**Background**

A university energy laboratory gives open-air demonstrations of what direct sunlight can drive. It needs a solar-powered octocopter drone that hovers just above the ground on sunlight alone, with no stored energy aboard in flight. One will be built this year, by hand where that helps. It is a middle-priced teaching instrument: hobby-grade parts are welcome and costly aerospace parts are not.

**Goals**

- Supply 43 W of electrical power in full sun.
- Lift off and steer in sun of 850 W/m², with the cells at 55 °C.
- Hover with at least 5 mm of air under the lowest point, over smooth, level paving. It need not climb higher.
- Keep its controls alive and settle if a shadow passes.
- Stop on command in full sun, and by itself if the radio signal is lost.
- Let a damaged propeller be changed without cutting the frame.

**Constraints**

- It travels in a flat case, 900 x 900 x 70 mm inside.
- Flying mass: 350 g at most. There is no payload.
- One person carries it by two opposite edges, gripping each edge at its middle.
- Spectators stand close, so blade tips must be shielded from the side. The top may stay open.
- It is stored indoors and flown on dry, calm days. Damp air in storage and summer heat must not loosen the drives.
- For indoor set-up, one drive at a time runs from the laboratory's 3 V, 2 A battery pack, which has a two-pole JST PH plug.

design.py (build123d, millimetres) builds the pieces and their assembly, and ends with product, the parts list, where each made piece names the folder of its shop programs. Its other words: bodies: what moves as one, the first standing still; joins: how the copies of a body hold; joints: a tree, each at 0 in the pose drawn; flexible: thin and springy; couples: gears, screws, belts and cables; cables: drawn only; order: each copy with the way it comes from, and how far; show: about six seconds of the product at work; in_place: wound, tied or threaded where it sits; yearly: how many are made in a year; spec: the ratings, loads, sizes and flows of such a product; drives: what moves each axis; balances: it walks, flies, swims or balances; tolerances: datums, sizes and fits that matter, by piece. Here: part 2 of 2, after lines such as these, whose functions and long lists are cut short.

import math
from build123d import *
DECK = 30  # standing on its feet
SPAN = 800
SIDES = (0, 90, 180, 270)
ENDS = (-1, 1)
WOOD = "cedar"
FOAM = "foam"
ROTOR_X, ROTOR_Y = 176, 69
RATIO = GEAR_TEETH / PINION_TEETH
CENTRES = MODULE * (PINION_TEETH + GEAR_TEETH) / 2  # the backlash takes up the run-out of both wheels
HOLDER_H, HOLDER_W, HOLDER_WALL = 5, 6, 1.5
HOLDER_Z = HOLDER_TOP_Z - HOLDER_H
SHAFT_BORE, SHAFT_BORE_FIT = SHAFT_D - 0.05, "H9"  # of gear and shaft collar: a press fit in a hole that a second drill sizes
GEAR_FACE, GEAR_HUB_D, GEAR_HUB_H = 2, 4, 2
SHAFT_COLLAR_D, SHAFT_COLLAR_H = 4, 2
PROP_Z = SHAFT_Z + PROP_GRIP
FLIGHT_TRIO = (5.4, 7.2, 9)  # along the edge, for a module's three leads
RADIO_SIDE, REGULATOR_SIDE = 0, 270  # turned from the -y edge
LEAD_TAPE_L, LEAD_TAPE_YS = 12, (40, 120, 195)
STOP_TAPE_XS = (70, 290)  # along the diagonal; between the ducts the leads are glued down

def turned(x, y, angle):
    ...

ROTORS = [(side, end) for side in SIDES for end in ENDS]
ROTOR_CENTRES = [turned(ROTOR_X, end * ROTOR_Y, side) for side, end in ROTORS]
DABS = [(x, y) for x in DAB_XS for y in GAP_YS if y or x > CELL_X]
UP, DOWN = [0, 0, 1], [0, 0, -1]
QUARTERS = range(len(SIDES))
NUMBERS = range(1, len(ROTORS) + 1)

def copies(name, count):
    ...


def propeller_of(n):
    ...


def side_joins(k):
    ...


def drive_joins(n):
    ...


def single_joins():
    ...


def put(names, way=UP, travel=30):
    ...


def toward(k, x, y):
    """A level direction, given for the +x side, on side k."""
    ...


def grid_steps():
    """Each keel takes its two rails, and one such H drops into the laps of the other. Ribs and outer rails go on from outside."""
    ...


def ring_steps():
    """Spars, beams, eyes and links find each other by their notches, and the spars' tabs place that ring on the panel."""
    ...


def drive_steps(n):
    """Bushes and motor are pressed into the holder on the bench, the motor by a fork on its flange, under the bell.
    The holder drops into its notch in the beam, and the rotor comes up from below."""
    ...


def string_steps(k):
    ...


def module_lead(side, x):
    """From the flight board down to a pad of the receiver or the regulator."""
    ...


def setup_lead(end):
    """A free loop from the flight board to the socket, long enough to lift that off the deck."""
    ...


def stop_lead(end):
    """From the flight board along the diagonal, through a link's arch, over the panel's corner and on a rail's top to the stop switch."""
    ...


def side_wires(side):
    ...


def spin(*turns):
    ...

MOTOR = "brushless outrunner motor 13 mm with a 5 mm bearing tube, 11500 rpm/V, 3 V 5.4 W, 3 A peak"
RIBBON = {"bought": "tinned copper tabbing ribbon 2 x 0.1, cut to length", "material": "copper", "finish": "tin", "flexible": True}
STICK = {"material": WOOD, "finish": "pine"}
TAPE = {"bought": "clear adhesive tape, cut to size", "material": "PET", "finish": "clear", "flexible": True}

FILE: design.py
WHITE_FOAM = {"material": FOAM, "finish": "white plastic"}

product = {
    "name": "Solar eight-rotor ground-effect craft",
    "yearly": 1,  # a one-off experiment
    "pieces": {
        "Lower rail": {"folder": "lower_rail", **STICK},
        "Upper rail": {"folder": "upper_rail", **STICK},
        "Outer rail": {"folder": "outer_rail", **STICK},
        "Rib": {"folder": "rib", **STICK},
        "Lower keel": {"folder": "lower_keel", **STICK},
        "Upper keel": {"folder": "upper_keel", **STICK},
        "Gusset": {"folder": "gusset", **STICK},
        "Cross gusset": {"folder": "cross_gusset", **STICK},
        "Long cleat": {"folder": "long_cleat", **STICK},
        "Short cleat": {"folder": "short_cleat", **STICK},
        "Spar": {"folder": "spar", **STICK},
        "Link": {"folder": "link", **STICK},
        "Beam": {"folder": "beam", **STICK},
        "Eye": {"folder": "eye", "material": WOOD, "finish": "oak"},
        "Panel": {"folder": "panel", **WHITE_FOAM},
        "Collar": {"folder": "collar", "material": FOAM, "finish": "#b4b6be plastic"},
        "Foot": {"folder": "foot", **WHITE_FOAM},
        "Board pad": {"folder": "board_pad", "material": FOAM, "finish": "black rubber"},
        "Holder": {"folder": "holder", "material": "PA6", "finish": "#dcdad2 plastic"},
        "Gear": {"folder": "gear", "material": "acetal (POM)", "finish": "white plastic"},
        "Pinion": {"folder": "pinion", "material": "PA6", "finish": "white plastic"},
        "Shaft collar": {"folder": "shaft_collar", "material": "acetal (POM)", "finish": "white plastic"},
        "Speed controller": {"folder": "speed_controller", "material": "FR4", "finish": "#a02028 plastic"},
        "Flight board": {"folder": "flight_board", "material": "FR4", "finish": "#23502f plastic"},
        "Bush": {"bought": "oiled sintered bronze flanged bush 1.5 x 3 x 2", "material": "sintered bronze", "finish": "bronze"},
        "Shaft": {"bought": "hardened and ground stainless steel pin 1.5 x 18", "material": "stainless steel 420", "finish": "stainless steel"},
        "Motor stator": {"bought": MOTOR, "material": "aluminium", "finish": "aluminium", "grams": 1.6},
        "Motor bell": {"bought": MOTOR, "material": "steel", "finish": "#d8284c paint", "grams": 1.3},
        "Right propeller": {"bought": "two-blade propeller 5 x 3 inch, right hand, bore 1.45 for a 1.5 mm shaft", "material": "PA6", "finish": "#26262a plastic", "grams": 1.4},
        "Left propeller": {"bought": "two-blade propeller 5 x 3 inch, left hand, bore 1.45 for a 1.5 mm shaft", "material": "PA6", "finish": "#26262a plastic", "grams": 1.4},
        "Receiver": {"bought": "2.4 GHz six-channel receiver module with serial output, 3.3 V 0.1 W", "material": "FR4", "finish": "#9c9ca0 plastic", "grams": 0.6},
        "Regulator": {"bought": "step-up and step-down regulator module, 0.5 to 5.5 V in, 3.3 V 0.2 A out", "material": "FR4", "finish": "#c4c2c8 plastic", "grams": 0.3},
        "Setup socket": {"bought": "JST PH socket for a flying lead, two poles, 2 A", "material": "PA6", "finish": "white plastic"},
        "Stop switch": {"bought": "slide switch 8.5 x 3.6 x 3.5, one pole, two positions, 0.3 A", "material": "steel", "finish": "tin", "grams": 0.5},
        "Cell": {"bought": "bare monocrystalline solar cell 81 x 150, 0.55 V 4.4 A 2.4 W", "material": "silicon", "finish": "#1c2438 paint", "grams": 5.7},
        "Cell ribbon": RIBBON,
        "Plus ribbon": RIBBON,
        "Minus ribbon": RIBBON,
        "Bus strip": {"bought": "tinned copper bus ribbon 5 x 0.1, cut to length", "material": "copper", "finish": "tin", "flexible": True},
        "Dab": {"bought": "neutral-cure silicone adhesive, one dab", "material": "silicone", "finish": "white rubber"},  # squeezed from a tube
        "Harness tape": TAPE,
        "Cross tape": TAPE,
        "Lead tape": TAPE,
    },
    "tolerances": {piece: {"general": "ISO 2768-mK", "features": [{"at": [0, 0, height / 2], "size": SHAFT_BORE_FIT}]}
                   for piece, height in (("Gear", GEAR_FACE + GEAR_HUB_H), ("Shaft collar", SHAFT_COLLAR_H))},
    "bodies": {"frame": [],
               **{f"rotor {n}": [f"Shaft-{n}", f"Gear-{n}", f"Shaft collar-{n}", propeller_of(n)] for n in NUMBERS},
               **{f"motor {n}": [f"Motor bell-{n}", f"Pinion-{n}"] for n in NUMBERS}},
    "joins": [*(join for k in QUARTERS for join in side_joins(k)), *(join for n in NUMBERS for join in drive_joins(n)), *single_joins()],
    "joints": [{"name": f"{body} {n}", "type": "hinge", "on": "frame", "moves": f"{body} {n}",
                "at": [*turned(x, end * ROTOR_Y, side), DECK + HOLDER_Z + HOLDER_H / 2], "axis": UP}
               for body, x in (("rotor", ROTOR_X), ("motor", ROTOR_X - CENTRES)) for n, (side, end) in zip(NUMBERS, ROTORS)],
    "couples": [{"follows": f"motor {n}", "drive": f"rotor {n}", "ratio": -RATIO, "between": [f"Pinion-{n}", f"Gear-{n}"]} for n in NUMBERS],
    # 0.83 mN m/A x (1.8 A - 0.3 A at no load) x 4 x 0.9 = 4.5 mN m; 24000 rpm / 4 = 6000 rpm. The peak, 8 mN m at 3 A, is for
    # one pair that speeds up while the opposite pair slows down, so that the array's current stays the same.
    "drives": [{"joint": f"rotor {n}", "by": [f"Motor stator-{n}", f"Motor bell-{n}"], "rated": 0.004, "peak": 0.008, "speed": 36000, "brake": False}
               for n in NUMBERS],
    "balances": True,  # it flies
    # Rails
    #   Sun bus, 3 V 17.6 A (3.9 V open, 18.8 A shorted; 10 A in hover): four strings of six cells in parallel, no battery. Each string's
    #     4.4 A goes from its bus strips by two wing leads, which lose 0.25 V, to the two speed controllers on its beam; two links join those.
    #   The eight ties join the four strings through the flight board's planes, and carry what the pairs differ by: 4.7 A at most.
    #   3.3 V 0.2 A, of which 84 mA are used: the regulator, by its three leads (bus, ground, output), and through the stop switch.
    #     It feeds the flight board, the receiver by two leads, and each pair's two processors by the logic wire and the logic link,
    #     so that none of them resets when the bus sags.
    #   Setup battery, 3 V 2 A, to try one drive at a time indoors: by the socket and its two leads, a resettable fuse and a diode to the bus.
    # Motors 1 to 8: held to 1.8 A steady, 3 A peak, each by three phase wires from the half bridges of the controller of its number.
    # Throttle: one output of the flight board for each pair, by the throttle wire and the signal link.
    # Sensors: three rate gyros and the bus voltage on the flight board, which takes all throttles back at 2.3 V, so that the craft sinks
    #   in a shadow; the receiver by its third lead; rotor position from back voltage.
    # Stop: the slide switch at a wing's corner, on two leads from the flight board, cuts the 3.3 V. Resistors then hold all low-side switches off, no current flows
    #   in the motors, and the array stands open. Loss of radio cuts the throttle. There is no brake or encoder.
    # Protection: the cells limit their own current, so the bus has no fuse.
    "cables": [*(cable for side in SIDES for cable in side_wires(side)), *map(setup_lead, ENDS), *map(stop_lead, ENDS),
               *(module_lead(side, x) for side in (RADIO_SIDE, REGULATOR_SIDE) for x in FLIGHT_TRIO)],
    "order": [
        *grid_steps(), put(["Panel-1"]),  # the panel squares the grid before the gussets lock it
        put(copies("Gusset", 8) + copies("Cross gusset", 5), DOWN), put(copies("Foot", 4), DOWN), put(copies("Collar", 8)), *ring_steps(),
        *(step for n in NUMBERS for step in drive_steps(n)),
        put(copies("Speed controller", 8)), put(["Board pad-1"]), put(["Receiver-1", "Regulator-1"]), put(["Flight board-1"]), put(["Setup socket-1"]),
        put(copies("Bus strip", 8)), put(copies("Harness tape", 2) + copies("Cross tape", 2 + len(STOP_TAPE_XS))),
        put(copies("Lead tape", len(ROTORS) * len(LEAD_TAPE_YS)), DOWN),
        *(step for k in QUARTERS for step in string_steps(k)),
        {"put": copies("Dab", len(SIDES) * len(DABS)), "in_place": "poured"}, put(["Long cleat-1", "Short cleat-1"]),
        put(["Stop switch-1"], toward(0, 0, 1)),
    ],
    "show": [{"move": spin(1, 1, 1, 1), "seconds": 1.2}, {"move": spin(5, 5, 5, 5), "seconds": 1.6, "steady": True},
             {"move": spin(9, 8, 7, 8), "seconds": 1.2, "steady": True}, {"move": spin(11, 12, 9, 12), "seconds": 1.2, "steady": True},
             {"move": spin(12, 13, 10, 13), "seconds": 1}],
    "spec": {"grams": 290, "size": [SPAN, SPAN, None], "volts": 3, "watts": 43,
             "loads": [{"on": propeller_of(n), "newtons": 0.43, "way": UP, "at": [*ROTOR_CENTRES[n - 1], DECK + PROP_Z]} for n in NUMBERS]},
}
